**Strong geared servo for machine builders and large robots**

**Who and why**
- Builders of feeders, valve drives and large hobby robots need one powered rotary axis that takes a position command and holds it. Ordinary hobby servos are too weak.
- We want a high-torque servo with metal gears and its control electronics on board.

**Performance, at 24 V**
- Peak torque 17.6 N m (180 kg cm) for up to 3 s; 3 N m lasting
- 113 degrees a second with no load
- 300 degrees of travel
- Payload 2 kg on a 100 mm lever. The peak may also act through that lever, as 176 N sideways on the middle of the hub.

**Size and mass**
- At most 110 x 70 mm seen from the front, and 105 mm deep behind the mounting plane
- At most 600 g

**What it connects to**
- Bracket: four M4 screws on a 40 mm square. Two are in line with the shaft, 20 mm to each side; the other two are 40 mm away.
- Hub: 8 mm bore with a flat, 6.5 mm across, on the last 15 mm of the shaft. The shaft ends 29.5 mm beyond the mounting plane.
- Supply: 12 to 24 V, 3 A, on two bare wires. It draws 65 W at most.
- Command: a 0.5 to 2.5 ms pulse or 0 to 5 V, on three-pin hobby leads

**Use**
- Indoors, dry, under the host's covers
- The host stops it by cutting the supply; it need not hold without power.
- A reversed supply or swapped command leads must do no damage.

**Volume and range**
- 6,000 a year
- A faster, weaker version will follow and should share the costly tooling.

**Our shop and suppliers**
- We build small drives: machining, gear cutting, sheet metal and assembly in house. Regular suppliers do castings, mouldings, sintered parts, stampings, springs, heat treatment, plating and circuit boards, and sell us motors and bearings.

The designer's answer:

**What 180 kg cm asks of the motor**

A speed of 113 degrees a second is 18.8 rpm. A brushed 24 V motor of size 555 usually runs at 5,000 rpm, which a reduction of about 264:1 brings to just 113 degrees a second, with no margin for gear drag. So I order a winding 5 per cent faster, for 5,250 rpm, which gives 113 x 1.05 = 119 before drag. It stalls at 0.2 N m and 5 A. It also gives 5 per cent less torque for each ampere, so the current limit is 2.84 A where the usual winding needs 2.7 A. There it gives 0.112 N m after its own friction. Five spur meshes at a guessed 90 per cent each pass on 59 per cent: 0.112 x 264 x 0.59 = 17.4 N m. That is just short of the peak, so the limit must rise to about 2.9 A, which gives 17.8 N m.

Turning at 2.84 A on the full 24 V, the motor would take 24 x 2.84 = 68 W, more than the 65 W allowed. The control program therefore holds it to 60 W by cutting its voltage, down to 21 V at the current limit.

The peak heats the winding with 2.84² x 4.8 ohm = 39 W. In 3 s that warms 28 g of copper by about 11 K. The lasting 3 N m needs 0.019 N m from the motor, or about 0.6 A of its rated 0.8 A. The 2 kg payload takes 2 N m of it and leaves 1 N m for acceleration.

A brushless motor would outlast the brushes, but needs a three-phase bridge and a rotor sensor. The brushed one runs from a single H-bridge.

**A flat gearbox, with the motor behind one end**

A planetary gearbox in line with the motor is compact. It buries the rear end of the output shaft, though, where the angle is easiest to read, and it suits a bracket whose shaft lies at one side of the screw square badly. A worm stage saves gears, but at 40 per cent overall it would give 0.112 x 264 x 0.4 = 11.8 N m.

So I lay spur gears in a flat case, 95.5 x 60.5 x 16 mm. The motor stands behind one end, 53 mm from the output axis. The board lies beside it, behind the output shaft.

**Five meshes, stacked in overlapping layers**

Three meshes would need 6.4:1 each. With an 11-tooth pinion of module 1, the output wheel would be 72 mm across, wider than the 70 mm allowed. Four would fit, with a 45 mm wheel. I take five, which brings the wheel down to 38.2 mm, and pay with one more cluster and a tenth of the torque.

The teeth are 11:25, 12:36, 11:41, 11:34 and 11:37, with modules growing from 0.5 to 1.0 as the torque grows. Wheels that overlap lie 0.7 mm apart. Pinions are shifted by +0.4, since 11 teeth undercut below about +0.35; wheels are shifted by -0.4, which keeps the standard centres.

For the faster version both castings have a fifth pin seat, 24 mm from the output and 18.2 mm from the second cluster. Leaving out the third mesh gives 71:1.

**Teeth for the peak**

The last mesh carries 17.6 N m / 18.5 mm = 951 N on 5 mm of width. If one pair of teeth takes it all, the pitch-line pressure is 190 x 2.5 x √(951 / (5 x 11) x 1.3), about 2,250 MPa. Load sharing lowers that to about 2,100. Hardened flanks stand about 2,400 at rest, and 1,500 for good, where 3 N m asks 870. Brass and ordinary sintered steel are therefore out. The wheels and cluster pinions are 16MnCr5, hobbed and case-hardened to 60 HRC. The motor pinion is tempered 42CrMo4, because its rim is only 0.7 mm thick.

Each cluster pinion's teeth run on, turned down, as a spline for its wheel, so one hobbing pass makes both. The wheel slips on and the spigot's soft end is staked over. The output wheel is pressed on a similar spline on the shaft. A 2 mm key in the 8 mm shaft would bear 17,600 / 4 = 4,400 N on about 5 x 1 mm, or 880 MPa; eleven teeth share the load instead.

**Pins, bushes and shaft**

Clusters turn on fixed hardened pins between steel shims, with 0.1 mm of end play at each end. The last pin, under the largest tooth force, is 4 mm thick; a 3 mm pin would see (4 / 3)³ = 2.4 times the bending stress.

The output shaft is 42CrMo4, hardened, ground and nickel plated. Taking the flatted end as a plain 6.5 mm bar, the peak twists it at 16 x 17,600 / (π x 6.5³) = 326 MPa.

It runs in flanged sintered bushes, 12 mm long in front and 6 mm behind. With the lever's 176 N and the tooth force in their worst directions, they bear about 760 N and 950 N: 8 and 20 MPa on their projected areas. The shaft slides at only 0.008 m/s, so pressure times speed is at most 20 x 0.008 = 0.16 MPa m/s. Oil-soaked iron stands about 1 MPa m/s, so heat asks for no ball bearings. The flanges lie inside and take the thrust.

**Two aluminium castings**

At 6,000 a year dies pay, and milling two hollow halves from solid does not. I estimate the A380 castings at 100 g together. Zinc is 2.4 times as dense and would push the servo to about 670 g, over the limit.

Walls are 2.4 mm and floors 1.8 mm, with draft and 0.4 mm of stock on the faces that are cut. The joint, bush seat and pin seats of each half are cut in one clamping, which holds the gear centres. Two dowels align the halves with 0.03 mm of play. The gear pins have 0.07 mm in the front case, so they don't fight the dowels.

**Reading the output angle**

A potentiometer is simple but wears where the servo dwells. I put a 6 mm magnet on the shaft's rear end, in a moulded acetal holder. A sensor on the board's far side reads it through the board. The magnet stands 0.6 mm from the board, so nothing rubs. Two pins in the rear case centre both the board and its moulded nylon carrier.

**Supply, commands and leads**

The supply wires go to a screw terminal. A transistor blocks reversed polarity and lets braking current return to the source. The two command headers share one pin order, so swapped leads do no harm. The mode jumper sits on a 2 mm header that no servo lead fits. Two 0.5 mm² leads run from a keyed plug, under a cable tie on the can, to the motor. No wire crosses the moving joint.

**Building and servicing it**

The rear case takes its bush and pins first, then the motor, screwed on from inside. The output shaft, shims and clusters 4, 1, 2 and 3 drop in from the front, with grease. The front case closes with six screws. Magnet, carrier and board follow from behind. The board comes off with one plug and four screws. A motor change means opening the gearbox.

**Check against the brief**

- Peak 17.6 N m for 3 s: missed by 0.2 N m on paper at 2.84 A; to be tested at 2.9 A. It rests on the 59 per cent efficiency, the motor's resettable fuse and the control program. At 12 V the stall torque is about 15 N m.
- Lasting 3 N m and the 2 kg payload: to be tested in a heat run. The estimated current is 0.6 A of the motor's rated 0.8 A.
- Speed: to be tested. The motor's nominal 5,250 rpm gives 119 degrees a second at 24 V before gear drag; at 12 V it is about half. The speed stays above 113 as long as the drag at the motor is under 0.2 x (1 - 113 / 119) = 0.01 N m; the motor's order must also set a lowest speed.
- Travel: to be tested. The shaft turns freely and the sensor reads a full turn; the control program sets the 300 degrees.
- Side load of 176 N: met on strength; with the peak it makes √(49² + 3 x 326²) = 567 MPa at the flat, where the steel yields at about 900. Wear of the rear bush at 20 MPa is to be tested; if it is too fast, the bush must be longer.
- Front size: met, 96 x 60.5 mm of 110 x 70, including the cable tie.
- Depth: met, about 92 mm of 105, to the bend of the motor leads.
- Mass: met, 530 g of 600 as an estimate.
- Bracket and hub: met, with four M4 threads on a 40 mm square, two in line with the shaft; the shaft is 8 mm, 6.5 mm across its 15 mm flat, and ends 29.5 mm out.
- Supply: provided for 12 to 24 V. With the limit at 2.9 A it draws up to 2.93 A of the 3 A, so the limit's tolerance has to be worked out. Power: provided for in the control program, to be tested. On the full 24 V the motor and the logic would take 24 x 2.84 + 0.6 = 68.8 W at the current limit. With the motor held to 60 W, they take 60.6 W together. The peak at stall takes only the winding's 39 W, so it keeps its 17.4 N m, or 17.8 at 2.9 A, still with almost nothing to spare.
- Both commands, reversed supply and swapped leads: provided for in the circuit, to be tested.
- Faster version: seats provided; its gears are still to be laid out.

The weak spots stay open. Flank pressure has little margin at the peak; uneven load across the width must still be worked out, and may ask for a wider last mesh. There is no slip clutch, so a shock goes straight into the teeth; the buyer must say whether to add one. There is no hard stop if the controller fails, and a runaway lever could crush a hand anywhere on its circle. The instructions must therefore tell the host's builder to guard that whole circle, and to let no one reach in until the supply is cut and the lever rests where its load can't sink further. The buyer has yet to confirm that guard. Nothing holds it without power. The second and third pins reach only 1.9 mm into their front seats; if the pressure there, not yet calculated, is too high, they must be longer. The last mesh alone has 0.09 mm of play, about 0.3 degrees at the output; I have to ask the buyer if that will do. The board is open and relies on the host's covers.

Speed and peak must be tested with the faster winding before release; the limits on current and power are only settings.

design.py (build123d, millimetres) builds the pieces and their assembly, and ends with product, the parts list, where each made piece names the folder of its shop programs. Its other words: bodies: what moves as one, the first standing still; joins: how the copies of a body hold; joints: a tree, each at 0 in the pose drawn; couples: gears, screws, belts and cables; cables: drawn only; order: each copy with the way it comes from, and how far; show: about six seconds of the product at work; stands: false if it is held, hung or bolted down; mounted: what a wall, door or bench holds; set: formed after fitting; in_place: wound, tied or threaded where it sits; yearly: how many are made in a year; spec: the ratings, loads, sizes and flows of such a product; drives: what moves each axis; tools: tool points with their payload. Part 1 of 2:

FILE: design.py
"""High-torque metal-gear servo: a brushed motor, a flat five-stage spur gearbox and an open control board.

The gearbox's pieces share one frame: the origin is where the output axis meets the joint of the case,
x runs toward the square end, y upward and z out along the shaft. Bought parts and gears stand on their own axes.
"""
import functools
import math
from collections import namedtuple

from build123d import *


def polar(start, distance, angle):
    """The point that lies a distance from start, at an angle from +x."""
    return start[0] + distance * math.cos(math.radians(angle)), start[1] + distance * math.sin(math.radians(angle))


def slope(angle):
    return math.tan(math.radians(angle))


ORIGIN = (0, 0)
UP = (Align.CENTER, Align.CENTER, Align.MIN)
DOWN = (Align.CENTER, Align.CENTER, Align.MAX)

# Gear train, from the motor to the output: module, teeth, the wheel's rear face and width, and the way from wheel to pinion.
Mesh = namedtuple("Mesh", "module pinion wheel z width angle")
MESHES = [  # wheels that overlap lie 0.7 apart, more than end play, scatter and tilt take together
    Mesh(0.5, 11, 25, -2, 2, 92),
    Mesh(0.5, 12, 36, 0.7, 2, 193),
    Mesh(0.6, 11, 41, 3.4, 2, 262),
    Mesh(0.8, 11, 34, -0.8, 3.5, 188),
    Mesh(1.0, 11, 37, -6.5, 5, 151),
]
PRESSURE_ANGLE = 20
SHIFT = 0.4  # plus on pinions, minus on wheels
TOPPING = 0.1  # modules off the pinions' tips, which leaves a land twice as wide as the hard case is deep
PINION_BACKLASH, WHEEL_BACKLASH = 0.03, 0.06
RATIO = math.prod(mesh.wheel / mesh.pinion for mesh in MESHES)


def centre_distance(mesh):
    return mesh.module * (mesh.pinion + mesh.wheel) / 2


AXES = [ORIGIN]  # motor, clusters 1 to 4, output
for mesh in reversed(MESHES):
    AXES.insert(0, polar(AXES[0], centre_distance(mesh), mesh.angle))
MOTOR_AT = AXES[0]
SPARE_AT = polar(ORIGIN, centre_distance(MESHES[-1]), 198)  # seat of the last cluster in the four-stage version

# Clusters: where the pinion's teeth and its splined spigot end, the pin, its length and lower end, and the bump over its front seat.
Cluster = namedtuple("Cluster", "teeth_end spigot_end pin pin_l pin_z bump")
CLUSTERS = {
    1: Cluster(3.1, -2.1, 3, 16, -8, 5),
    2: Cluster(5.5, 0.6, 3, 16, -8, 5.5),
    3: Cluster(-1.2, 5.5, 3, 16, -8, 5.5),
    4: Cluster(-6.5, 2.8, 4, 20, -12.5, 5.5),
}
PIN_LEAD = 0.5  # ISO 8734
PIN_PLAY = 0.03  # in the clusters' bores
DOWEL_PLAY, SEAT_PLAY = 0.03, 0.07  # in the front case: the dowels locate it, and the gear pins' seats leave room for their lean
SHIM_T = 0.5  # DIN 988
END_PLAY = 0.1  # at each end of a cluster and of the output shaft
SPLINE_TIP, SPLINE_ROOT, SPLINE_LEAD = 0.3, -0.55, 0.5  # in modules: from the pitch circle, and the chamfer on a spigot
SPLINE_GRIP, SPLINE_CLEAR = 0.015, 0.12  # the splines centre on their flanks, and are free at the tips; the output wheel's is tight across a tooth
SPLINE_PLAY = 0.04  # across a tooth in the clusters' wheels, which slip on and are staked
STAKE_SINK = 0.9  # in modules: the countersink in a cluster's wheel, which the soft spigot's end fills
STAKE_W, STAKE_DEPTH = 0.8, 0.5  # in modules: the groove that the ring punch leaves at the teeth's root
PRESS = 0.02  # interference of a press fit
LEAD, SMALL_LEAD = 0.3, 0.2  # lead-in chamfers
MOTOR_PINION_L, MOTOR_PINION_BORE = 4, 3.16

# Case
CASE_L, CASE_W, HALF_T = 95.5, 60.5, 8
SQUARE_END = 24.2
END_R = CASE_L - SQUARE_END  # the round end is an arc about the output axis
CORNER_R, EDGE_R = 3.5, 0.6
WALL, FLOOR = 2.4, 1.8
FLOOR_Z = HALF_T - FLOOR
HOUSING_H, HOUSING_DRAFT, HOUSING_CORNER = 1, 20, 6  # the back is raised over the last mesh
POCKET_R, POCKET_END, HOUSING_END = 20.3, 33.5, 45
POCKET_Z, HOUSING_Z = -FLOOR_Z - HOUSING_H, -HALF_T - HOUSING_H
DRAFT, INNER_DRAFT, CORE_DRAFT = 1.5, 3, 4
FILLET = 0.8
STOCK = 0.4  # left on the castings for machining
SCREWS = [(x, y) for x in (19.5, -61.5) for y in (26, -26)] + [(-7, 26), (-11.5, -26)]
DOWELS = [(8, -26), (-50, 26)]
DOWEL_D, DOWEL_L, DOWEL_Z, DOWEL_SEAT_END = 3, 8, -4.5, 4.5
POST_D, POST_BLEND = 6.4, 1.6
SCREW_D, SCREW_PITCH, SCREW_HOLE = 2.5, 0.45, 2.9
RECESS_D, RECESS_DEPTH = 5.4, 2
SCREW_HEAD_D, SCREW_HEAD_H, SCREW_L = 4.5, 1.7, 12  # JIS B 1111
MOUNT_SQUARE, MOUNT_D, BOSS_H = 40, 9, 7
MOUNTS = [(x, y) for x in (0, -MOUNT_SQUARE) for y in (MOUNT_SQUARE / 2, -MOUNT_SQUARE / 2)]
MOUNT_THREAD, MOUNT_PITCH, MOUNT_MOUTH = 4, 0.7, 4.8
MOUNT_THREAD_L, MOUNT_DRILL_L = 6, 7.1
NOSE_Z = HALF_T + BOSS_H
NOSE_D = 18.6
NOSE_RING_D = 22  # inside
BUMP_H, SPARE_BUMP = 1.5, 5.2
SEAT_WALL = 1.6  # round a pin
SEAT_END = 0.5  # drilled past the reamer
SPOT_D = 8  # thrust faces
RIB_W, RIB_Z = 1.6, 4
DRILL_POINT = 140

# Output shaft
SHAFT_D, SHAFT_OUT = 8, 29.5
JOURNAL_D = SHAFT_D - 0.03  # once plated it is 7.98: h8 for the load, f7 in the bushes
FLAT_L, FLAT_ACROSS, FLAT_ANGLE = 15, 6.5, 50
TIP_Z, TIP_CHAMFER = NOSE_Z + SHAFT_OUT, 0.5
SPLINE_Z, COLLAR_Z, SHOULDER_Z = MESHES[-1].z, MESHES[-1].z + MESHES[-1].width, 2.4  # spline and collar have the last pinion's teeth
RELIEF_W, RELIEF_DEPTH = 0.7, 0.15
DRIVE_D, DRIVE_ACROSS, DRIVE_Z, DRIVE_END = 6, 5, -13.6, -16.2  # carries the sensor's magnet
TRAVEL = 300

# Flanged bushes of sintered iron, r6 in H7 seats: outside, whole length, flange and its thickness. The flanges lie inside and take the thrust.
# At the peak torque on a 100 mm arm the front one bears 760 N, 8 MPa, and the rear one 950 N, 20 MPa.
Bush = namedtuple("Bush", "d length flange flange_t")
FRONT_BUSH = Bush(14, 12, 18, 3)  # flush with the nose
REAR_BUSH = Bush(12, 6, 16, 2)
BUSH_CHAMFER, FLANGE_PLAY, SHAFT_SHIM_D = 0.4, 0.4, 14
FRONT_BUSH_Z, REAR_BUSH_Z = SHOULDER_Z + END_PLAY + SHIM_T, SPLINE_Z - END_PLAY - SHIM_T  # their thrust faces
FRONT_FLANGE_Z, REAR_FLANGE_Z = FRONT_BUSH_Z + FRONT_BUSH.flange_t, REAR_BUSH_Z - REAR_BUSH.flange_t
TAIL_D, TAIL_Z = 20, REAR_BUSH_Z - REAR_BUSH.length  # boss of the rear bush

# Motor, size 555
MOTOR_D, MOTOR_L = 35.8, 56
MOTOR_PAD_D, MOTOR_Z = 33, HOUSING_Z  # its seat on the case
MOTOR_PILOT, MOTOR_PILOT_H, MOTOR_PILOT_HOLE = 13, 4, 13.03
MOTOR_SHAFT, MOTOR_SHAFT_L = 3.175, 10
MOTOR_SCREW_PITCH, MOTOR_SCREW_HOLE, MOTOR_ANGLE = 25, 3.4, 57
MOTOR_SCREWS = [polar(MOTOR_AT, MOTOR_SCREW_PITCH / 2, MOTOR_ANGLE + turn) for turn in (0, 180)]
FLUX_T, FLUX_FROM, FLUX_TO, FLUX_GAP, FLUX_ANGLE = 0.6, 4, 37.5, 5, 93
TAG_R, TAG_W, TAG_T, TAG_H = 12, 2.8, 0.5, 4
TAG_ANGLES = (FLUX_ANGLE - 90, FLUX_ANGLE + 90)
TIE_W, TIE_T, TIE_FROM = 2.5, 1, 42
LEAD_D, LEAD_ANGLES, LEAD_ARCH = 1.8, (-50, -57), 6.5
CAN_WALL, MOTOR_THREAD_L = 1.2, 3.5  # the motor's inside
CAN_BORE = MOTOR_D - 2 * CAN_WALL
ARMATURE_D, ARMATURE_L, ARMATURE_Z, AIR_GAP, MAGNET_ARC = 23, 30, -8, 0.5, 140
COMMUTATOR_D, BRUSH_Z = 8, -48
MOTOR_RPM, DRIVER_LOSS = 5250, 0.003  # wound 5 % faster than usual, to cover gear drag; the share of 24 V that fuses and bridge take with no load

# Board, in its own frame: seen from behind, so that its x is the gearbox's -x
BOARD_T, BOARD_W, BOARD_Z = 1.6, 50, -20.5
BOARD_INNER, BOARD_END_R = 34, 30
BOARD_OUTER, BOARD_RELIEF_R = -23.5, 21
BOARD_HOLES = [(x, side * y) for x, y in ((30, 12), (-17, 17)) for side in (1, -1)]
BOARD_HOLE_D = 3
BOARD_PINS = [(-16, 3), (28, 3)]  # they centre and clock board and carrier: a round hole on the first, a slot on the second
BOARD_PIN_D, BOARD_PIN_L, BOARD_PIN_PLAY, PIN_SLOT = 3, 16, 0.1, 0.8
TERMINAL_AT, TERMINAL_PITCH, TERMINAL_HOLE = (26.3, 20.7), 5, 1.3
SOCKET_AT, SOCKET_PITCH, SOCKET_PIN, SOCKET_HOLE, PLUG_H = (27, -20), 3.96, 1.14, 1.7, 16.5  # JST VH
# Pin headers: pins, pitch, a pin's side, its length above the bar and below it, and the hole in the board.
Header = namedtuple("Header", "count pitch pin out tail hole")
COMMAND_HEADER = Header(3, 2.54, 0.64, 6, 3, 1)  # for a hobby servo lead: signal, 5 V, ground
MODE_HEADER = Header(2, 2, 0.5, 4, 2.8, 0.8)  # no servo lead fits it, and its jumper fits no other header
HEADER_Y = -22
HEADERS_AT, MODE_AT = [(x, HEADER_Y) for x in (9, -1)], (-12, HEADER_Y)  # pulse and analogue, mode
JUMPER_H = 4.5
CONTACT_GRIP = 0.04  # by which a contact is narrower than its pin
REGULATOR_AT = (11.3, 21.1)
PTC_PINS, PTC_HOLE = [(13.7, -17.1), (18.8, -18.3)], 0.71  # the motor's resettable fuse

# Carrier, and the magnet that the angle sensor reads through the board
STAND_AT, PILOT_AT = [(-x, y) for x, y in BOARD_HOLES], [(-x, y) for x, y in BOARD_PINS]
STAND_D, STAND_Z = 6, -14.5  # bosses on the rear case
CARRIER_T, CARRIER_RIM_H, MOULD_DRAFT = 1.5, 3, 1
MAGNET_D, MAGNET_T, MAGNET_GAP = 6, 2.5, 0.6  # 40 mT or more at the chip, 3.2 mm from its face; the chip reads 20 to 100 mT
MAGNET_Z = BOARD_Z + MAGNET_GAP
HOLDER_D, HOLDER_GRIP = 9, 0.1  # tight on shaft and magnet
WELL_D, WELL_WALL, WELL_GAP = HOLDER_D + 2, 0.9, 0.5


def cluster_span(n):
    """Rear and front end of cluster n."""
    return sorted((CLUSTERS[n].teeth_end, CLUSTERS[n].spigot_end))


def thrust_faces(n):
    """The faces of the rear and the front case on which the shims of cluster n lie."""
    rear, front = cluster_span(n)
    return round(rear - END_PLAY - SHIM_T, 2), round(front + END_PLAY + SHIM_T, 2)


def rear_floor(at):
    """The level of the rear case's floor at a place."""
    x, y = at
    return POCKET_Z if x > -POCKET_END and math.hypot(max(x, 0), y) < POCKET_R else -FLOOR_Z


# Each pin seat: place, pin, rear and front thrust face, both ends of the pin, bump. The spare seat is like the last.
Seat = namedtuple("Seat", "at d rear front pin_z pin_end bump")
SEATS = [Seat(AXES[n], c.pin, *thrust_faces(n), c.pin_z, c.pin_z + c.pin_l, c.bump) for n, c in CLUSTERS.items()]
SEATS.append(SEATS[-1]._replace(at=SPARE_AT, bump=SPARE_BUMP))
PIN_SUNK, PIN_ROOM = 0.3, 0.2  # a pin's lead stops on the reamer's step; its other end stays free
PIN_BOSS_D, PIN_BOSS_WALL = 7, 1.4  # behind the thick pin


# ---------------------------------------------------------------- shared features

def turned(profile):
    """A solid of revolution about z from (radius, z) points."""
    with BuildPart() as part:
        with BuildSketch(Plane.XZ):
            Polygon(*profile, align=None)
        revolve(axis=Axis.Z)
    return part.part


def boss(d, high, draft=DRAFT, root=FILLET, edge=0.4):
    """A drafted boss that stands on z = 0 and blends into that face; d is its top."""
    foot = d / 2 + high * slope(draft)
    skirt = foot + root + 0.05
    with BuildPart() as part:
        with BuildSketch(Plane.XZ) as section:
            Polygon((0, -0.3), (skirt, -0.3), (skirt, 0), (foot, 0), (d / 2, high), (0, high), align=None)
            fillet(section.vertices().sort_by_distance((foot, 0))[0], root)
            if edge:
                fillet(section.vertices().sort_by_distance((d / 2, high))[0], edge)
        revolve(axis=Axis.Z)
    return part.part


def rib(start, end, wide, high, draft=INNER_DRAFT, root=FILLET):
    """A drafted rib that stands on z = 0, from start to end."""
    way = Vector(*end) - Vector(*start)
    foot = wide / 2 + high * slope(draft)
    skirt = foot + root + 0.05
    with BuildPart() as part:
        with BuildSketch(Plane(Vector(*start), x_dir=Vector(0, 0, 1).cross(way), z_dir=way)) as section:
            Polygon((0, -0.3), (skirt, -0.3), (skirt, 0), (foot, 0), (wide / 2, high), (0, high), align=None)
            fillet(section.vertices().sort_by_distance((foot, 0))[0], root)
            mirror(about=Plane.YZ)
        extrude(amount=way.length)
    return part.part


def core(d, z_from, z_to, draft=CORE_DRAFT):
    """A cored hole that is d across at z_from and narrows toward z_to."""
    return turned([(0, z_from), (d / 2, z_from), (d / 2 - abs(z_to - z_from) * slope(draft), z_to), (0, z_to)])


def bored(d, z_from, z_to, mouth=LEAD, pilot=None, pilot_to=None, point=0):
    """A hole from the face at z_from to z_to with a chamfered mouth; the drill of size pilot runs on to pilot_to."""
    way = math.copysign(1, z_to - z_from)
    profile = [(0, z_from - way * STOCK), (d / 2 + mouth, z_from - way * STOCK), (d / 2 + mouth, z_from)]
    profile += [(d / 2, z_from + way * mouth), (d / 2, z_to)] if mouth else [(d / 2, z_to)]
    if pilot:
        return turned(profile + [(pilot / 2, z_to), (pilot / 2, pilot_to), (0, pilot_to + way * point)])
    return turned(profile + [(0, z_to)])


def slab(d, z_from, z_to):
    """What a cutter of diameter d clears between two levels."""
    return turned([(0, z_from), (d / 2, z_from), (d / 2, z_to), (0, z_to)])


def d_shape(d, across):
    """A circle with one flat, toward +x."""
    with BuildSketch() as shape:
        Circle(d / 2)
        with Locations((across - d / 2, 0)):
            Rectangle(d, d, align=(Align.MIN, Align.CENTER), mode=Mode.SUBTRACT)
    return shape.sketch


# ---------------------------------------------------------------- case

def case_outline(inset=0):
    with BuildSketch() as outline:
        with Locations((SQUARE_END - inset, 0)):
            Rectangle(CASE_L, CASE_W - 2 * inset, align=(Align.MAX, Align.CENTER))
        Circle(END_R - inset, mode=Mode.INTERSECT)
    return outline.sketch


def shell(side):
    """The outside of one half, side +1 at the front, from the die's parting to its face."""
    with BuildPart() as half:
        with BuildSketch(Plane.XY.offset(-side * STOCK)) as outline:
            add(case_outline())
            fillet(outline.vertices(), CORNER_R)
        extrude(amount=side * (HALF_T + STOCK), taper=DRAFT)
        fillet(half.faces().sort_by(Axis.Z)[-1 if side > 0 else 0].edges(), EDGE_R)
    return half.part


def gear_room(side):
    """The hollow of one half, round the posts for screws and dowels."""
    with BuildPart() as room:
        with BuildSketch(Plane.XY.offset(-side * STOCK)) as outline:
            add(case_outline(WALL))
            with Locations(*SCREWS, *DOWELS):
                Circle(POST_D / 2, mode=Mode.SUBTRACT)
            corners = [v for v in outline.vertices() if min(abs(abs(v.Y) - CASE_W / 2 + WALL), abs(v.X - SQUARE_END + WALL), abs(math.hypot(v.X, v.Y) - END_R + WALL)) < 0.01 and abs(v.Y) > 1]
            fillet(corners, POST_BLEND)
        extrude(amount=side * (FLOOR_Z + STOCK), taper=INNER_DRAFT)
        fillet(room.faces().sort_by(Axis.Z)[-1 if side > 0 else 0].edges(), FILLET)
    return room.part


def facing(side):
    """The stock that is faced off the joint of one half."""
    with BuildPart() as stock:
        Box(2 * CASE_L, 2 * CASE_W, 2 * STOCK, align=DOWN if side > 0 else UP)
    return stock.part


def housing_outline(radius, end):
    """Round the output wheel, and on past the last pinion."""
    with BuildSketch() as outline:
        Circle(radius)
        Rectangle(end, 2 * radius, align=(Align.MAX, Align.CENTER))
        fillet(outline.vertices().group_by(Axis.X)[0], HOUSING_CORNER)
    return outline.sketch


def seat_boss(seat, floor, face):
    """The boss that carries a thrust face and steadies a pin, as cast."""
    high = abs(face - floor) + STOCK
    return boss(seat.d + 2 * SEAT_WALL, high, INNER_DRAFT, root=min(FILLET, high - 0.1), edge=0)


def hanging(at, z):
    """The place of a boss that hangs toward -z."""
    return Location((*at, z), (180, 0, 0))


@functools.cache
def front_outside():
    """What the cavity of the front die forms."""
    with BuildPart() as outside:
        add(shell(1))
        with Locations((0, 0, HALF_T)):
            add(boss(NOSE_D, BOSS_H, root=0.5, edge=0.5))
            with Locations(*MOUNTS):
                add(boss(MOUNT_D, BOSS_H, root=0.5))
            for seat in SEATS:
                with Locations(seat.at):
                    add(boss(seat.bump, BUMP_H, CORE_DRAFT, root=0.4, edge=0.5))
        with Locations(*SCREWS):
            add(core(RECESS_D, HALF_T, HALF_T - RECESS_DEPTH, 7), mode=Mode.SUBTRACT)
        with Locations(*MOUNTS):
            add(core(MOUNT_THREAD - MOUNT_PITCH, NOSE_Z, NOSE_Z - 5.6), mode=Mode.SUBTRACT)  # leads the tap drill
    return outside.part


@functools.cache
def front_inside():
    """What the core of the front die forms."""
    with BuildPart() as inside:
        add(gear_room(1))
        with Locations(hanging(ORIGIN, FLOOR_Z)):
            add(boss(NOSE_RING_D, FLOOR_Z - RIB_Z + 0.2, INNER_DRAFT), mode=Mode.SUBTRACT)
        for seat in SEATS:
            with Locations(hanging(seat.at, FLOOR_Z)):
                add(seat_boss(seat, FLOOR_Z, seat.front), mode=Mode.SUBTRACT)
        with Locations(hanging(ORIGIN, FLOOR_Z)):  # ribs tie the nose to the last pin and to the walls
            for x, y in (AXES[4], SPARE_AT, (SQUARE_END, 0), (0, CASE_W / 2), (0, -CASE_W / 2)):
                add(rib(ORIGIN, (x, -y), RIB_W, FLOOR_Z - RIB_Z), mode=Mode.SUBTRACT)
        add(core(FRONT_BUSH.flange + FLANGE_PLAY - STOCK, RIB_Z - 0.4, FRONT_FLANGE_Z - STOCK, 8))
        add(core(FRONT_BUSH.d - STOCK, FRONT_FLANGE_Z - STOCK, NOSE_Z, 3.2))
        with Locations(*SCREWS):
            add(core(SCREW_HOLE + 0.8, -STOCK, HALF_T - RECESS_DEPTH, 3.8))
    return inside.part


def front_seat_end(seat):
    return seat.pin_end + PIN_ROOM


def make_front_case():
    tap_drill = MOUNT_THREAD - MOUNT_PITCH
    with BuildPart() as case:
        add(front_outside())
        add(front_inside(), mode=Mode.SUBTRACT)
        add(facing(1), mode=Mode.SUBTRACT)
        add(slab(FRONT_BUSH.flange + FLANGE_PLAY, FRONT_BUSH_Z, FRONT_FLANGE_Z), mode=Mode.SUBTRACT)
        add(bored(FRONT_BUSH.d, FRONT_FLANGE_Z, NOSE_Z, BUSH_CHAMFER), mode=Mode.SUBTRACT)
        add(bored(FRONT_BUSH.d, NOSE_Z, FRONT_FLANGE_Z, SMALL_LEAD), mode=Mode.SUBTRACT)
        for seat in SEATS:
            end = front_seat_end(seat)
            with Locations(seat.at):
                add(slab(SPOT_D, 0, seat.front), mode=Mode.SUBTRACT)
                add(bored(seat.d + SEAT_PLAY, seat.front, end, pilot=seat.d - 0.1, pilot_to=end + SEAT_END), mode=Mode.SUBTRACT)
        with Locations(*DOWELS):
            add(bored(DOWEL_D + DOWEL_PLAY, 0, DOWEL_SEAT_END, pilot=DOWEL_D - 0.1, pilot_to=DOWEL_SEAT_END + SEAT_END), mode=Mode.SUBTRACT)
        with Locations(*MOUNTS):  # M4 on a 40 mm square
            add(bored(MOUNT_THREAD, NOSE_Z, NOSE_Z - MOUNT_THREAD_L, (MOUNT_MOUTH - MOUNT_THREAD) / 2, tap_drill, NOSE_Z - MOUNT_DRILL_L,
                      tap_drill / 2 / slope(DRILL_POINT / 2)), mode=Mode.SUBTRACT)
    return case.part


@functools.cache
def rear_outside():
    """What the cavity of the rear die forms."""
    with BuildPart() as outside:
        add(shell(-1))
        extrude(Plane.XY.offset(-HALF_T) * housing_outline(POCKET_R + FLOOR, HOUSING_END), -HOUSING_H, taper=HOUSING_DRAFT)
        back, top = [outside.faces().filter_by(Plane.XY).sort_by(Axis.Z)[k] for k in (1, 0)]
        fillet(back.inner_wires()[0].edges() + top.edges(), 0.5)
        with Locations(hanging(MOTOR_AT, -HALF_T)):
            add(boss(MOTOR_PAD_D, HOUSING_H, 10, root=0.5, edge=0.3))
        with Locations(hanging(ORIGIN, HOUSING_Z)):
            add(boss(TAIL_D, HOUSING_Z - TAIL_Z, 2, edge=0.8))
        for seat in SEATS[3:]:
            with Locations(hanging(seat.at, HOUSING_Z)):
                add(boss(PIN_BOSS_D, HOUSING_Z - seat.pin_z + PIN_BOSS_WALL, 3, root=0.5))
        for at in STAND_AT + PILOT_AT:
            back_z = rear_floor(at) - FLOOR
            with Locations(hanging(at, back_z)):
                add(boss(STAND_D, back_z - STAND_Z, 3, edge=0.3))
    return outside.part


@functools.cache
def rear_inside():
    """What the core of the rear die forms."""
    with BuildPart() as inside:
        add(gear_room(-1))
        extrude(Plane.XY.offset(-FLOOR_Z) * housing_outline(POCKET_R, POCKET_END), -HOUSING_H, taper=HOUSING_DRAFT)
        fillet(inside.faces().sort_by(Axis.Z)[0].edges(), 0.5)
        for seat in SEATS:
            with Locations((*seat.at, rear_floor(seat.at))):
                add(seat_boss(seat, rear_floor(seat.at), seat.rear), mode=Mode.SUBTRACT)
        with Locations((0, 0, -FLOOR_Z)):
            for start, end in ((AXES[2], AXES[3]), (AXES[2], (AXES[2][0], -CASE_W / 2)), (AXES[3], (AXES[3][0], CASE_W / 2))):
                add(rib(start, end, RIB_W, FLOOR_Z - RIB_Z + 1), mode=Mode.SUBTRACT)
        add(core(REAR_BUSH.flange + FLANGE_PLAY - STOCK, POCKET_Z, REAR_FLANGE_Z + STOCK, 8))
        add(core(REAR_BUSH.d - STOCK, REAR_FLANGE_Z + STOCK, TAIL_Z, 5))
        with Locations(MOTOR_AT):
            add(core(MOTOR_PILOT - 0.3, SEATS[0].rear + 2 * STOCK, MOTOR_Z))
        with Locations(*MOTOR_SCREWS):
            add(core(MOTOR_SCREW_HOLE + 0.4, -FLOOR_Z, MOTOR_Z, 6))
    return inside.part


def make_rear_case():
    with BuildPart() as case:
        add(rear_outside())
        add(rear_inside(), mode=Mode.SUBTRACT)
        add(facing(-1), mode=Mode.SUBTRACT)
        add(slab(REAR_BUSH.flange + FLANGE_PLAY, REAR_FLANGE_Z, REAR_BUSH_Z), mode=Mode.SUBTRACT)
        add(bored(REAR_BUSH.d, REAR_FLANGE_Z, TAIL_Z, BUSH_CHAMFER), mode=Mode.SUBTRACT)
        for seat in SEATS:
            end = seat.pin_z + PIN_SUNK
            with Locations(seat.at):
                add(slab(SPOT_D, seat.rear, STOCK), mode=Mode.SUBTRACT)
                add(bored(seat.d - PRESS, seat.rear, end, SMALL_LEAD, seat.d - 0.1, end - SEAT_END), mode=Mode.SUBTRACT)
        with Locations(MOTOR_AT):
            add(slab(MOTOR_PILOT_HOLE, MOTOR_Z, 0), mode=Mode.SUBTRACT)
        end = DOWEL_Z + PIN_SUNK
        with Locations(*DOWELS):
            add(bored(DOWEL_D - PRESS, 0, end, LEAD, DOWEL_D - 0.1, end - SEAT_END), mode=Mode.SUBTRACT)
        with Locations(*SCREWS):  # M2.5, through
            add(bored(SCREW_D, 0, -HALF_T, SMALL_LEAD), mode=Mode.SUBTRACT)
        for at in STAND_AT:  # M2.5, through
            with Locations(at):
                add(bored(SCREW_D, rear_floor(at), STAND_Z, SMALL_LEAD), mode=Mode.SUBTRACT)
        with Locations(*PILOT_AT):
            add(bored(BOARD_PIN_D - PRESS, POCKET_Z, STAND_Z), mode=Mode.SUBTRACT)
    return case.part


# ---------------------------------------------------------------- gears

def toothed(module, teeth, shift, backlash, tip=None, root=None):
    """An involute gear's outline with a tooth on +x; tip and root radii, if given, cut it down to a spline."""
    angle = math.radians(PRESSURE_ANGLE)
    pitch = module * teeth / 2
    base = pitch * math.cos(angle)
    tip = tip or pitch + module * (1 + shift)
    root = root or pitch - module * (1.25 - shift)
    thick = module * (math.pi / 2 + 2 * shift * math.tan(angle)) - backlash

    def flank(radius, side):
        roll = math.acos(min(base / radius, 1))
        half = thick / (2 * pitch) + math.tan(angle) - angle - math.tan(roll) + roll
        return polar(ORIGIN, radius, side * math.degrees(half))

    blend = 0.2 * module  # root radius
    start = max(base, root + blend)
    radii = [start + (tip - start) * share for share in (0, 0.1, 0.3, 0.6, 1)]
    flank_angle = math.degrees(math.atan2(*flank(start, 1)[::-1]))
    foot_angle = min(flank_angle + math.degrees(blend / root), 178 / teeth)
    with BuildLine() as tooth:
        for side in (-1, 1):
            Spline(*[flank(radius, side) for radius in radii])
            neck = flank(root + blend, side)
            if start > root + blend:
                Line(flank(start, side), neck)
            TangentArc(polar(ORIGIN, root, side * foot_angle), neck, tangent=polar(ORIGIN, 1, side * (foot_angle - 90)))
        ThreePointArc(flank(tip, -1), (tip, 0), flank(tip, 1))
        ThreePointArc(*[polar(ORIGIN, root, a) for a in (foot_angle, 180 / teeth, 360 / teeth - foot_angle)])
    with BuildSketch() as outline:
        with BuildLine():
            with PolarLocations(0, teeth):
                add(tooth.line)
        make_face()
    return outline.sketch


def pinion_d(mesh):
    return mesh.module * (mesh.pinion + 2 * (1 + SHIFT - TOPPING))


def wheel_d(mesh):
    return mesh.module * (mesh.wheel + 2 * (1 - SHIFT))


def spigot_d(mesh):
    return mesh.module * (mesh.pinion + 2 * SPLINE_TIP)


def pinion_lengths(n):
    """Length of the full teeth of cluster n's pinion, and its whole length."""
    wheel, cluster = MESHES[n - 1], CLUSTERS[n]
    shoulder = wheel.z + wheel.width if cluster.teeth_end > cluster.spigot_end else wheel.z
    return round(abs(cluster.teeth_end - shoulder), 2), round(abs(cluster.teeth_end - cluster.spigot_end), 2)


def pinion_blank(n):
    """Half section of cluster n's pinion: full teeth from z = 0, then the spigot on which the teeth run on as a spline."""
    mesh, (teeth_l, length) = MESHES[n], pinion_lengths(n)
    bore, tip, spigot, lead = (CLUSTERS[n].pin + PIN_PLAY) / 2, pinion_d(mesh) / 2, spigot_d(mesh) / 2, SPLINE_LEAD * mesh.module
    return [(bore + SMALL_LEAD, 0), (tip - SMALL_LEAD, 0), (tip, SMALL_LEAD), (tip, teeth_l), (spigot, teeth_l), (spigot, length - lead), (spigot - lead, length),
            (bore + SMALL_LEAD, length), (bore, length - SMALL_LEAD), (bore, SMALL_LEAD)]


def unstaked_pinion(n):
    mesh = MESHES[n]
    with BuildPart() as pinion:
        extrude(toothed(mesh.module, mesh.pinion, SHIFT, PINION_BACKLASH), pinion_lengths(n)[1])
        add(turned(pinion_blank(n)), mode=Mode.INTERSECT)
    return pinion.part


def cluster_pinion(n):
    """As staked: a ring punch, piloted in the bore, spreads the spigot's end into the wheel's countersink and spares the thrust face."""
    mesh, (teeth_l, length) = MESHES[n], pinion_lengths(n)
    face, hub, outside = teeth_l + MESHES[n - 1].width, spline_bore(mesh) / 2, pinion_d(mesh) / 2
    sink, wide, deep = wheel_mouth(n), STAKE_W * mesh.module, STAKE_DEPTH * mesh.module
    groove = mesh.module * (mesh.pinion / 2 - 1.25 + SHIFT) - wide / 2
    with BuildPart() as pinion:
        add(unstaked_pinion(n))
        add(turned([(groove, face - sink), (hub, face - sink), (hub + sink, face), (groove, face)]))
        add(turned([(groove, length), (groove, face - deep), (groove + wide, face), (outside, face), (outside, length)]), mode=Mode.SUBTRACT)
    return pinion.part


def spline_mesh(n):
    """The mesh whose pinion teeth form the spline in wheel n; the output wheel's has the fourth wheel's form."""
    return MESHES[min(n, len(CLUSTERS))]


def spline_bore(mesh):
    return mesh.module * (mesh.pinion + 2 * SPLINE_ROOT)


def wheel_spline(n):
    """The toothed hole of wheel n: a slip fit on a cluster's spigot, tight on the flanks of the output shaft."""
    mesh, grip = spline_mesh(n), -SPLINE_PLAY if n in CLUSTERS else SPLINE_GRIP
    return toothed(mesh.module, mesh.pinion, SHIFT, PINION_BACKLASH + grip, spigot_d(mesh) / 2 + SPLINE_CLEAR, spline_bore(mesh) / 2)


def wheel_mouth(n):
    return STAKE_SINK * MESHES[n].module if n in CLUSTERS else SMALL_LEAD


def ring_blank(bore, tip, length, lead, mouth=SMALL_LEAD):
    """Half section of a plain gear, alike from both ends, from its radii."""
    return [(bore + mouth, 0), (tip - lead, 0), (tip, lead), (tip, length - lead), (tip - lead, length), (bore + mouth, length),
            (bore, length - mouth), (bore, mouth)]


def splined_wheel(n):
    mesh, bore = MESHES[n - 1], spline_bore(spline_mesh(n)) / 2
    with BuildPart() as wheel:
        with BuildSketch():
            add(toothed(mesh.module, mesh.wheel, -SHIFT, WHEEL_BACKLASH))
            add(wheel_spline(n), mode=Mode.SUBTRACT)
        extrude(amount=mesh.width)
        add(turned(ring_blank(bore, wheel_d(mesh) / 2, mesh.width, SMALL_LEAD, wheel_mouth(n))), mode=Mode.INTERSECT)
    return wheel.part


def make_first_pinion():
    return cluster_pinion(1)


def make_second_pinion():
    return cluster_pinion(2)


def make_third_pinion():
    return cluster_pinion(3)


def make_fourth_pinion():
    return cluster_pinion(4)


def make_first_wheel():
    return splined_wheel(1)


def make_second_wheel():
    return splined_wheel(2)


def make_third_wheel():
    return splined_wheel(3)


def make_fourth_wheel():
    return splined_wheel(4)


def make_output_wheel():
    return splined_wheel(5)


def make_motor_pinion():
    mesh = MESHES[0]
    with BuildPart() as pinion:
        extrude(toothed(mesh.module, mesh.pinion, SHIFT, PINION_BACKLASH), MOTOR_PINION_L)
        add(turned(ring_blank(MOTOR_PINION_BORE / 2, pinion_d(mesh) / 2, MOTOR_PINION_L, LEAD)), mode=Mode.INTERSECT)
    return pinion.part


def shaft_profile():
    """Half section of the output shaft, from its rear end to its tip, without the reliefs."""
    mesh = MESHES[-1]
    drive, journal, spline, collar, lead = DRIVE_D / 2, JOURNAL_D / 2, spigot_d(mesh) / 2, pinion_d(mesh) / 2, SPLINE_LEAD * mesh.module
    return [(0, DRIVE_END), (drive - LEAD, DRIVE_END), (drive, DRIVE_END + LEAD), (drive, DRIVE_Z), (journal - LEAD, DRIVE_Z), (journal, DRIVE_Z + LEAD),
            (journal, SPLINE_Z), (spline - lead, SPLINE_Z), (spline, SPLINE_Z + lead), (spline, COLLAR_Z), (collar, COLLAR_Z),
            (collar, SHOULDER_Z - LEAD), (collar - LEAD, SHOULDER_Z), (journal, SHOULDER_Z), (journal, TIP_Z - TIP_CHAMFER),
            (journal - TIP_CHAMFER, TIP_Z), (0, TIP_Z)]


RELIEFS = [SPLINE_Z - RELIEF_W, SHOULDER_Z]  # where the run-outs for the grinding wheel begin


def make_output_shaft():
    """Its spline has no flank play, and carries the peak torque at 110 MPa; the wheel stops on the collar."""
    mesh = MESHES[-1]
    with BuildPart() as shaft:
        with BuildSketch(Plane.XZ):
            Polygon(*shaft_profile(), align=None)
            with Locations(*[(SHAFT_D / 2 - RELIEF_DEPTH, z) for z in RELIEFS]):
                Rectangle(1, RELIEF_W, align=Align.MIN, mode=Mode.SUBTRACT)
        revolve(axis=Axis.Z)
        extrude(Plane.XY.offset(DRIVE_END) * toothed(mesh.module, mesh.pinion, SHIFT, PINION_BACKLASH), TIP_Z - DRIVE_END, mode=Mode.INTERSECT)
        for d, across, z, length in ((SHAFT_D, FLAT_ACROSS, TIP_Z - FLAT_L, FLAT_L), (DRIVE_D, DRIVE_ACROSS, DRIVE_END, DRIVE_Z - DRIVE_END)):
            with Locations((across - d / 2, 0, z)):
                Box(d, d, length, align=(Align.MIN, Align.CENTER, Align.MIN), mode=Mode.SUBTRACT)
    return shaft.part


# ---------------------------------------------------------------- magnet holder, carrier and board

def holder_socket():
    with BuildPart() as socket:
        extrude(Plane.XY.offset(DRIVE_Z) * d_shape(DRIVE_D - HOLDER_GRIP, DRIVE_ACROSS - HOLDER_GRIP), DRIVE_END - SMALL_LEAD - DRIVE_Z)
        fillet(socket.faces().sort_by(Axis.Z)[0].edges(), 0.4)
        add(core(DRIVE_D + 2 * LEAD, DRIVE_Z, DRIVE_Z - 1.4, 45))  # lead-in
    return socket.part


def holder_outside():
    with BuildPart() as outside:
        add(core(HOLDER_D, DRIVE_Z, MAGNET_Z, MOULD_DRAFT))
        add(bored(MAGNET_D - HOLDER_GRIP, MAGNET_Z, MAGNET_Z + MAGNET_T), mode=Mode.SUBTRACT)
    return outside.part


def make_magnet_holder():
    """It keys the magnet to the shaft's flat, keeps it off the steel, and touches nothing that stands still."""
    with BuildPart() as holder:
        add(holder_outside())
        add(holder_socket(), mode=Mode.SUBTRACT)
    return holder.part


def pilot_holes(places):
    """A round hole and a slot for the two board pins."""
    wide = BOARD_PIN_D + BOARD_PIN_PLAY
    with BuildSketch() as holes:
        with Locations(places[0]):
            Circle(wide / 2)
        with Locations(places[1]):
            SlotOverall(wide + PIN_SLOT, wide)
    return holes.sketch


def carrier_outline(inset=0):
    with BuildSketch() as outline:
        with BuildLine():
            Polyline(*[STAND_AT[k] for k in (0, 1, 3, 2)], close=True)
        make_face()
        offset(amount=STAND_D / 2 + 0.2 - inset)
    return outline.sketch


def carrier_outside():
    floor_z = STAND_Z - CARRIER_T
    high = floor_z - BOARD_Z
    with BuildPart() as outside:
        extrude(Plane.XY.offset(STAND_Z) * carrier_outline(), -CARRIER_RIM_H, taper=MOULD_DRAFT)
        extrude(Plane.XY.offset(STAND_Z - CARRIER_RIM_H) * carrier_outline(CARRIER_T - 0.2), CARRIER_RIM_H - CARRIER_T, taper=MOULD_DRAFT, mode=Mode.SUBTRACT)
        fillet(outside.faces().filter_by(Plane.XY).sort_by(Axis.Z)[1].edges(), 0.5)
        with Locations(*[hanging(at, floor_z) for at in STAND_AT]):
            add(boss(STAND_D - 0.9, high, MOULD_DRAFT, root=0.4, edge=0))
        with Locations(hanging(ORIGIN, floor_z)):
            add(boss(WELL_D + 2 * WELL_WALL, high - WELL_GAP, MOULD_DRAFT, root=0.5, edge=0))
    return outside.part


def carrier_bores():
    with BuildPart() as bores:
        add(core(WELL_D, STAND_Z, BOARD_Z + WELL_GAP, MOULD_DRAFT))
        with Locations(*STAND_AT):
            add(core(SCREW_HOLE + 0.1, STAND_Z, BOARD_Z, 0.6))
        extrude(Plane.XY.offset(STAND_Z) * pilot_holes(PILOT_AT), -CARRIER_T)
    return bores.part


def make_carrier():
    """An insulating tray: it goes over the two board pins, shrouds the magnet and carries the board on four posts."""
    with BuildPart() as carrier:
        add(carrier_outside())
        add(carrier_bores(), mode=Mode.SUBTRACT)
    return carrier.part


def board_outline():
    with BuildSketch() as outline:
        Circle(BOARD_END_R)
        Rectangle(BOARD_INNER, BOARD_W, align=(Align.MIN, Align.CENTER))
        with Locations((BOARD_OUTER, 0)):
            Rectangle(BOARD_INNER - BOARD_OUTER, BOARD_W, align=(Align.MIN, Align.CENTER), mode=Mode.INTERSECT)
        with Locations((-MOTOR_AT[0], 0)):
            Circle(BOARD_RELIEF_R, mode=Mode.SUBTRACT)
    return outline.sketch


def row(at, pitch, count, angle=0):
    """The places of count pins in a row, centred on at."""
    return [polar(at, (k - (count - 1) / 2) * pitch, angle) for k in range(count)]


def header_row(at, header):
    return row(at, header.pitch, header.count)


def make_control_board():
    holes = [(BOARD_HOLE_D, BOARD_HOLES), (TERMINAL_HOLE, row(TERMINAL_AT, TERMINAL_PITCH, 2)), (PTC_HOLE, PTC_PINS),
             (SOCKET_HOLE, row(SOCKET_AT, SOCKET_PITCH, 2, 90)), (MODE_HEADER.hole, header_row(MODE_AT, MODE_HEADER)),
             *[(COMMAND_HEADER.hole, header_row(at, COMMAND_HEADER)) for at in HEADERS_AT]]
    with BuildPart() as board:
        extrude(board_outline(), BOARD_T)
        for d, places in holes:
            with Locations(*places):
                Hole(d / 2)
        extrude(pilot_holes(BOARD_PINS), BOARD_T, mode=Mode.SUBTRACT)
    return board.part


# ---------------------------------------------------------------- bought parts

def make_motor_can():
    """The front face lies on z = 0, the can at -z, the screw holes on x."""
    with BuildPart() as can:
        Cylinder(MOTOR_D / 2, MOTOR_L, align=DOWN)
        fillet(can.faces().sort_by(Axis.Z)[-1].edges(), 1.2)
        chamfer(can.faces().sort_by(Axis.Z)[0].edges(), 0.3)
        Cylinder(MOTOR_PILOT / 2, MOTOR_PILOT_H, align=UP)  # holds the front bearing
        chamfer(can.faces().sort_by(Axis.Z)[-1].edges(), 0.6)
        add(slab(CAN_BORE, -MOTOR_L, -CAN_WALL), mode=Mode.SUBTRACT)
        add(slab(MOTOR_SHAFT + 0.04, -CAN_WALL, MOTOR_PILOT_H), mode=Mode.SUBTRACT)
        with GridLocations(MOTOR_SCREW_PITCH, 1, 2, 1):
            add(slab(5.5, -MOTOR_THREAD_L, -CAN_WALL))
            Hole(1.5)  # M3
        with Locations((0, 0, -MOTOR_L)), PolarLocations(MOTOR_D / 2, 4, -8):
            Box(2 * CAN_WALL + 0.4, 2.5, 2, mode=Mode.SUBTRACT)  # stakes that hold the end plate
    return can.part


def make_motor_end_plate():
    with BuildPart() as plate:
        add(slab(MOTOR_PILOT, -MOTOR_L - 3, -MOTOR_L))  # holds the rear bearing
        fillet(plate.faces().sort_by(Axis.Z)[0].edges(), 1)
        add(slab(CAN_BORE, -MOTOR_L, CAN_WALL - MOTOR_L))
        add(slab(MOTOR_SHAFT + 0.04, -MOTOR_L - 2.4, 0), mode=Mode.SUBTRACT)
    return plate.part


def make_motor_magnet():
    with BuildPart() as magnet:
        with BuildSketch(Plane.XZ.rotated((0, 0, -MAGNET_ARC / 2))):
            with Locations((ARMATURE_D / 2 + AIR_GAP, ARMATURE_Z + 2)):
                Rectangle((CAN_BORE - ARMATURE_D) / 2 - AIR_GAP, ARMATURE_L + 4, align=(Align.MIN, Align.MAX))
        revolve(axis=Axis.Z, revolution_arc=MAGNET_ARC)
    return magnet.part


def make_motor_armature():
    """The laminated core, with five poles."""
    with BuildPart() as armature:
        with BuildSketch(Plane.XY.offset(ARMATURE_Z)):
            Circle(ARMATURE_D / 2)
            Circle(ARMATURE_D / 2 - 1.6, mode=Mode.SUBTRACT)
            with PolarLocations(ARMATURE_D / 2, 5, 36):
                Rectangle(4, 1.8, mode=Mode.SUBTRACT)
            with PolarLocations(0, 5):
                Rectangle(ARMATURE_D / 2 - 1, 3.4, align=(Align.MIN, Align.CENTER))
            Circle(4.5)
            Circle(MOTOR_SHAFT / 2, mode=Mode.SUBTRACT)
        extrude(amount=-ARMATURE_L)
    return armature.part


def make_motor_winding():
    """Five coils and the commutator."""
    with BuildPart() as winding:
        with PolarLocations(6.9, 5), Locations((0, 0, ARMATURE_Z - ARMATURE_L / 2)):
            Box(4, 6.4, ARMATURE_L + 6)
        fillet(winding.edges(), 0.9)
        add(slab(11, ARMATURE_Z - ARMATURE_L - 5, ARMATURE_Z - ARMATURE_L - 2))
        add(slab(COMMUTATOR_D, BRUSH_Z - 3, ARMATURE_Z - ARMATURE_L - 5))
        Hole(MOTOR_SHAFT / 2)
        add(make_motor_armature(), mode=Mode.SUBTRACT)
    return winding.part


def make_motor_brush():
    """A carbon on its spring arm, which stands on the end plate."""
    with BuildPart() as brush:
        with Locations((COMMUTATOR_D / 2 + 0.02, 0, BRUSH_Z)):
            Box(5, 3.5, 4, align=(Align.MIN, Align.CENTER, Align.CENTER))
            Box(TAG_R - COMMUTATOR_D / 2, 0.4, 3, align=(Align.MIN, Align.CENTER, Align.CENTER))
        with Locations((TAG_R, 0, CAN_WALL - MOTOR_L)):
            Box(2.5, 4, BRUSH_Z + MOTOR_L + 1, align=UP)
    return brush.part


def make_motor_flux_ring():
    with BuildPart() as ring:
        with BuildSketch(Plane.XY.offset(-FLUX_TO)):
            Circle(MOTOR_D / 2 + FLUX_T)
            Circle(MOTOR_D / 2, mode=Mode.SUBTRACT)
            Rectangle(MOTOR_D, FLUX_GAP, align=(Align.MIN, Align.CENTER), mode=Mode.SUBTRACT)
        extrude(amount=FLUX_TO - FLUX_FROM)
    return ring.part


def make_motor_shaft():
    with BuildPart() as shaft:
        add(slab(MOTOR_SHAFT, -MOTOR_L - 2, MOTOR_SHAFT_L))
        chamfer(shaft.faces().sort_by(Axis.Z)[-1].edges(), LEAD)
    return shaft.part


def make_motor_terminal():
    """A solder tag on its insulator; it stands on the end plate, z = 0."""
    with BuildPart() as tag:
        Box(2.5, TAG_W + 2, 0.8, align=UP)
        Box(TAG_T, TAG_W, TAG_H, align=UP)
    return tag.part


def make_suppression_capacitor():
    """A disc that lies on the end plate, z = 0; one lead ends on the tag at the origin, the other on the plate."""
    with BuildPart() as capacitor:
        with Locations((-2.5, 7.5, 0.1)):
            Cylinder(2.5, 2.2, align=UP)
        fillet(capacitor.edges().filter_by(GeomType.CIRCLE), 0.9)
        for points in ([(-1.5, 7.5, 1.2), (-0.5, 3, 1.2), (-0.5, -1, 1.2)], [(-3.5, 7.5, 1.2), (-3.9, 3.5, 0.25), (-3.9, 0.5, 0.25)]):
            with BuildLine():
                path = FilletPolyline(*points, radius=1)
            with BuildSketch(Plane(path @ 0, z_dir=path % 0)):
                Circle(0.25)
            sweep(path=path)
    return capacitor.part


def make_cable_tie():
    """Drawn tight round the can and the two leads, with its head underneath."""
    can, lead = MOTOR_D / 2, LEAD_D / 2 + 0.1
    first, last = LEAD_ANGLES
    swing = math.degrees(math.acos((can - lead) / (can + lead)))
    leads = [polar(ORIGIN, can + lead, angle) for angle in LEAD_ANGLES]

    def loop(grow):
        with BuildSketch() as shape:
            Circle(can + grow)
            with Locations(*leads):
                Circle(lead + grow)
            middle = (first + last) / 2
            Polygon(ORIGIN, polar(ORIGIN, can + grow, last - swing), polar(leads[1], lead + grow, last - swing), polar(leads[1], lead + grow, middle),
                    polar(leads[0], lead + grow, middle), polar(leads[0], lead + grow, first + swing), polar(ORIGIN, can + grow, first + swing), align=None)
        return shape.sketch

    with BuildPart() as tie:
        extrude(loop(TIE_T), TIE_W)
        with Locations(Location((*polar(ORIGIN, can + 1.8, -105), TIE_W / 2), (0, 0, -105))):
            Box(3.6, 5, 4.7)  # head
        extrude(loop(0), TIE_W, mode=Mode.SUBTRACT)
    return tie.part


def flanged_bush(bush):
    """The thrust face lies on z = 0."""
    with BuildPart() as part:
        Cylinder(bush.flange / 2, bush.flange_t, align=UP)
        Cylinder((bush.d + PRESS) / 2, bush.length, align=UP)
        Hole(SHAFT_D / 2)
        rims = part.edges().filter_by(GeomType.CIRCLE).group_by(Axis.Z)
        chamfer(rims[0] + rims[-1], BUSH_CHAMFER)
    return part.part


def make_front_bush():
    return flanged_bush(FRONT_BUSH)


def make_rear_bush():
    return flanged_bush(REAR_BUSH)


def dowel_pin(d, length):
    """ISO 8734; the end with the lead lies on z = 0."""
    with BuildPart() as pin:
        add(turned([(0, 0), (d / 2 - PIN_LEAD * slope(15), 0), (d / 2, PIN_LEAD), (d / 2, length), (0, length)]))
        fillet(pin.faces().sort_by(Axis.Z)[-1].edges(), 0.08 * d)
    return pin.part


def make_gear_pin():
    return dowel_pin(CLUSTERS[1].pin, CLUSTERS[1].pin_l)


def make_thick_gear_pin():
    return dowel_pin(CLUSTERS[4].pin, CLUSTERS[4].pin_l)


def make_case_dowel():
    return dowel_pin(DOWEL_D, DOWEL_L)


def make_board_pin():
    return dowel_pin(BOARD_PIN_D, BOARD_PIN_L)


def shim_ring(d, outside):
    """DIN 988."""
    with BuildPart() as ring:
        Cylinder(outside / 2, SHIM_T, align=UP)
        Hole(d / 2 + 0.03)
    return ring.part


def make_thrust_shim():
    return shim_ring(CLUSTERS[1].pin, 2 * CLUSTERS[1].pin)


def make_large_thrust_shim():
    return shim_ring(CLUSTERS[4].pin, 2 * CLUSTERS[4].pin)


def make_shaft_shim():
    return shim_ring(SHAFT_D, SHAFT_SHIM_D)


def pan_screw(d, length, head_d, head_h):
    """A pan head with a cross recess; the head bears on z = 0."""
    with BuildPart() as screw:
        Cylinder(head_d / 2, head_h, align=UP)
        fillet(screw.faces().sort_by(Axis.Z)[-1].edges(), 0.6 * head_h)
        Cylinder(d / 2, length, align=DOWN)
        chamfer(screw.faces().sort_by(Axis.Z)[0].edges(), 0.12 * d)
        for plane in (Plane.XZ, Plane.YZ):
            with BuildSketch(plane):
                Polygon((-0.55 * d, head_h), (-0.15 * d, 0.2), (0.15 * d, 0.2), (0.55 * d, head_h), align=None)
            extrude(amount=0.12 * d, both=True, mode=Mode.SUBTRACT)
    return screw.part


def make_case_screw():
    return pan_screw(SCREW_D, SCREW_L, SCREW_HEAD_D, SCREW_HEAD_H)


def make_board_screw():
    return pan_screw(SCREW_D, SCREW_L, SCREW_HEAD_D, SCREW_HEAD_H)


def make_motor_screw():
    return pan_screw(3, 6, 5.6, 2.4)


def make_terminal_block_housing():
    """It stands on the board, z = 0; the wires enter from -y."""
    with BuildPart() as housing:
        with BuildSketch(Plane.YZ):
            Polygon((-4, 0), (-4, 6.4), (-2.8, 10), (3.2, 10), (3.6, 6.4), (3.6, 0), align=None)
        extrude(amount=TERMINAL_PITCH, both=True)
        with GridLocations(TERMINAL_PITCH, 1, 2, 1):
            with Locations((0, -4, 0.6)):
                Box(3.8, 6.4, 5.2, align=(Align.CENTER, Align.MIN, Align.MIN), mode=Mode.SUBTRACT)
            add(slab(3.8, 5.4, 10), mode=Mode.SUBTRACT)
            Cylinder(0.55, 4, mode=Mode.SUBTRACT)
    return housing.part


def make_terminal_block_clamp():
    """One pole: cage, wire guard and solder pin."""
    with BuildPart() as clamp:
        with Locations((0, 0, 0.6)):
            Box(3.8, 4.8, 5.2, align=UP)
        with Locations((0, 0, 1.3)):
            Box(2.8, 6, 3.3, align=UP, mode=Mode.SUBTRACT)
        with BuildSketch(Plane.YZ):
            Polygon((-3.6, 3.3), (-2.2, 1.3), (2, 1.3), (2, 1.6), (-2, 1.6), (-3.4, 3.5), align=None)
        extrude(amount=1.25, both=True)
        add(slab(2.5, 4, 6), mode=Mode.SUBTRACT)  # M2.5
        add(slab(1, -3.8, 0.9))
    return clamp.part


def make_terminal_block_screw():
    with BuildPart() as screw:
        add(slab(2.5, 3.6, 7))
        add(slab(3.6, 7, 8.8))
        with Locations((0, 0, 8.8)):
            Box(4, 0.6, 1.6, mode=Mode.SUBTRACT)
    return screw.part

def make_sensor_magnet():
    """Magnetised across, and pressed in so that the sensor's zero falls outside the travel"""
    with BuildPart() as magnet:
        Cylinder(MAGNET_D / 2, MAGNET_T, align=UP)
        chamfer(magnet.edges().filter_by(GeomType.CIRCLE), SMALL_LEAD)
    return magnet.part


def pin_strip(header):
    """A header's pins, along x; the board's face is z = 0."""
    with BuildPart() as pins:
        with GridLocations(header.pitch, 1, header.count, 1), Locations((0, 0, -header.tail)):
            Box(header.pin, header.pin, header.tail + header.pitch + header.out, align=UP)
    return pins.part


def pin_block(header, high):
    """A block that grips all pins of a header, and stands on z = 0."""
    with BuildPart() as block:
        Box(header.count * header.pitch, header.pitch, high, align=UP)
        with GridLocations(header.pitch, 1, header.count, 1):
            Box(header.pin - CONTACT_GRIP, header.pin - CONTACT_GRIP, high, align=UP, mode=Mode.SUBTRACT)
    return block.part


def make_header_pins():
    return pin_strip(COMMAND_HEADER)


def make_header_bar():
    return pin_block(COMMAND_HEADER, COMMAND_HEADER.pitch)


def make_mode_header_pins():
    return pin_strip(MODE_HEADER)


def make_mode_header_bar():
    return pin_block(MODE_HEADER, MODE_HEADER.pitch)


def make_mode_jumper():
    return pin_block(MODE_HEADER, JUMPER_H)


def make_motor_socket():
    """JST VH, two pins along x, with the latch wall that keys it; it stands on z = 0."""
    with BuildPart() as socket:
        with Locations((0, 0.5, 0)):
            Box(7.8, 6.8, 3.2, align=UP)
        with Locations((0, -3.3, 0)):
            Box(5.4, 1, 9.4, align=UP)
        with GridLocations(SOCKET_PITCH, 1, 2, 1), Locations((0, 0, -3.7)):
            Box(SOCKET_PIN, SOCKET_PIN, 14.6, align=UP)
    return socket.part


def make_motor_plug():
    with BuildPart() as plug:
        with Locations((0, 0.5, 3.2)):
            Box(7.8, 6.4, PLUG_H - 3.2, align=UP)
        with BuildSketch(Plane.YZ):  # latch
            Polygon((-2.7, 11.5), (-3.9, 11.5), (-3.9, 6), (-4.9, 6), (-4.9, 15), (-4.1, 15), (-3.9, 12.7), (-2.7, 12.7), align=None)
        extrude(amount=2, both=True)
        with GridLocations(SOCKET_PITCH, 1, 2, 1):
            Box(SOCKET_PIN - CONTACT_GRIP, SOCKET_PIN - CONTACT_GRIP, 11.5, align=UP, mode=Mode.SUBTRACT)
            add(slab(2.6, PLUG_H - 3, PLUG_H), mode=Mode.SUBTRACT)
    return plug.part


# ---------------------------------------------------------------- places

GEARBOX = Location((0, HALF_T, CASE_W / 2), (90, 0, 0))  # on its long edge, the front face at y = 0
BOARD = GEARBOX * Location((0, 0, BOARD_Z), (0, 180, 0))

# The turn of each axis at which a tooth of its pinion stands in a gap of the next wheel.
TURNS = [FLAT_ANGLE]
for mesh in reversed(MESHES):
    TURNS.insert(0, mesh.angle + 180 + (180 + (mesh.angle - TURNS[0]) * mesh.wheel) / mesh.pinion)


def place(at=ORIGIN, z=0, turn=0, flip=False):
    return GEARBOX * Location((*at, z), (0, 0, turn)) * Rotation(180 if flip else 0, 0, 0)


def on_axis(n, z=0, flip=False):
    return place(AXES[n], z, TURNS[n], flip)


def pinion_place(n):
    cluster = CLUSTERS[n]
    return on_axis(n, cluster.teeth_end, cluster.teeth_end > cluster.spigot_end)


def shim_places(*clusters):
    return [place(AXES[n], z) for n in clusters for z in (thrust_faces(n)[0], thrust_faces(n)[1] - SHIM_T)]


def on_board(at, turn=0, z=0):
    return BOARD * Location((*at, BOARD_T + z), (0, 0, turn))


TAG_PLACES = [place(polar(MOTOR_AT, TAG_R, angle), MOTOR_Z - MOTOR_L, angle, flip=True) for angle in TAG_ANGLES]
POLE_PLACES = [on_board(at, 180) for at in row(TERMINAL_AT, TERMINAL_PITCH, 2)]

if __name__ == "__main__":
    gear_pin, dowel, shim, large_shim = make_gear_pin(), make_case_dowel(), make_thrust_shim(), make_large_thrust_shim()
    board_pin, shaft_shim = make_board_pin(), make_shaft_shim()
    case_screw, board_screw, motor_screw = make_case_screw(), make_board_screw(), make_motor_screw()
    tag, capacitor, header_bar, header_pins = make_motor_terminal(), make_suppression_capacitor(), make_header_bar(), make_header_pins()
    clamp, clamp_screw, magnet, brush = make_terminal_block_clamp(), make_terminal_block_screw(), make_motor_magnet(), make_motor_brush()
    assembly = Compound(children=[
        GEARBOX * make_rear_case(),  # Rear case-1
        GEARBOX * make_front_case(),  # Front case-1
        *[place(at, HALF_T - RECESS_DEPTH, 20 * k) * case_screw for k, at in enumerate(SCREWS)],  # Case screw
        *[place(at, DOWEL_Z) * dowel for at in DOWELS],  # Case dowel
        *[place(AXES[n], CLUSTERS[n].pin_z) * gear_pin for n in (1, 2, 3)],  # Gear pin
        place(AXES[4], CLUSTERS[4].pin_z) * make_thick_gear_pin(),  # Thick gear pin-1
        *[at * shim for at in shim_places(1, 2, 3)],  # Thrust shim
        *[at * large_shim for at in shim_places(4)],  # Large thrust shim
        place(MOTOR_AT, MOTOR_Z, MOTOR_ANGLE) * make_motor_can(),  # Motor can-1
        place(MOTOR_AT, MOTOR_Z, FLUX_ANGLE) * make_motor_flux_ring(),  # Motor flux ring-1
        place(MOTOR_AT, MOTOR_Z) * make_motor_end_plate(),  # Motor end plate-1
        *[place(MOTOR_AT, MOTOR_Z, angle + 90) * magnet for angle in TAG_ANGLES],  # Motor magnet
        *[place(MOTOR_AT, MOTOR_Z, angle) * brush for angle in TAG_ANGLES],  # Motor brush
        on_axis(0, MOTOR_Z) * make_motor_armature(),  # Motor armature-1
        on_axis(0, MOTOR_Z) * make_motor_winding(),  # Motor winding-1
        on_axis(0, MOTOR_Z) * make_motor_shaft(),  # Motor shaft-1
        *[at * tag for at in TAG_PLACES],  # Motor terminal
        *[at * capacitor for at in TAG_PLACES],  # Suppression capacitor
        *[place(at, -FLOOR_Z) * motor_screw for at in MOTOR_SCREWS],  # Motor screw
        place(MOTOR_AT, MOTOR_Z - TIE_FROM - TIE_W) * make_cable_tie(),  # Cable tie-1
        on_axis(0, MOTOR_Z + MOTOR_SHAFT_L - MOTOR_PINION_L) * make_motor_pinion(),  # Motor pinion-1
        on_axis(1, MESHES[0].z) * make_first_wheel(),  # First wheel-1
        pinion_place(1) * make_first_pinion(),  # First pinion-1
        on_axis(2, MESHES[1].z) * make_second_wheel(),  # Second wheel-1
        pinion_place(2) * make_second_pinion(),  # Second pinion-1
        on_axis(3, MESHES[2].z) * make_third_wheel(),  # Third wheel-1
        pinion_place(3) * make_third_pinion(),  # Third pinion-1
        on_axis(4, MESHES[3].z) * make_fourth_wheel(),  # Fourth wheel-1
        pinion_place(4) * make_fourth_pinion(),  # Fourth pinion-1
        on_axis(5, MESHES[4].z) * make_output_wheel(),  # Output wheel-1
        on_axis(5) * make_output_shaft(),  # Output shaft-1
        *[place(z=z) * shaft_shim for z in (REAR_BUSH_Z, FRONT_BUSH_Z - SHIM_T)],  # Shaft shim
        place(z=FRONT_BUSH_Z) * make_front_bush(),  # Front bush-1
        place(z=REAR_BUSH_Z, flip=True) * make_rear_bush(),  # Rear bush-1
        on_axis(5) * make_magnet_holder(),  # Magnet holder-1
        on_axis(5, MAGNET_Z) * make_sensor_magnet(),  # Sensor magnet-1
        *[place(at, POCKET_Z - BOARD_PIN_L) * board_pin for at in PILOT_AT],  # Board pin
        GEARBOX * make_carrier(),  # Carrier-1
        BOARD * make_control_board(),  # Control board-1
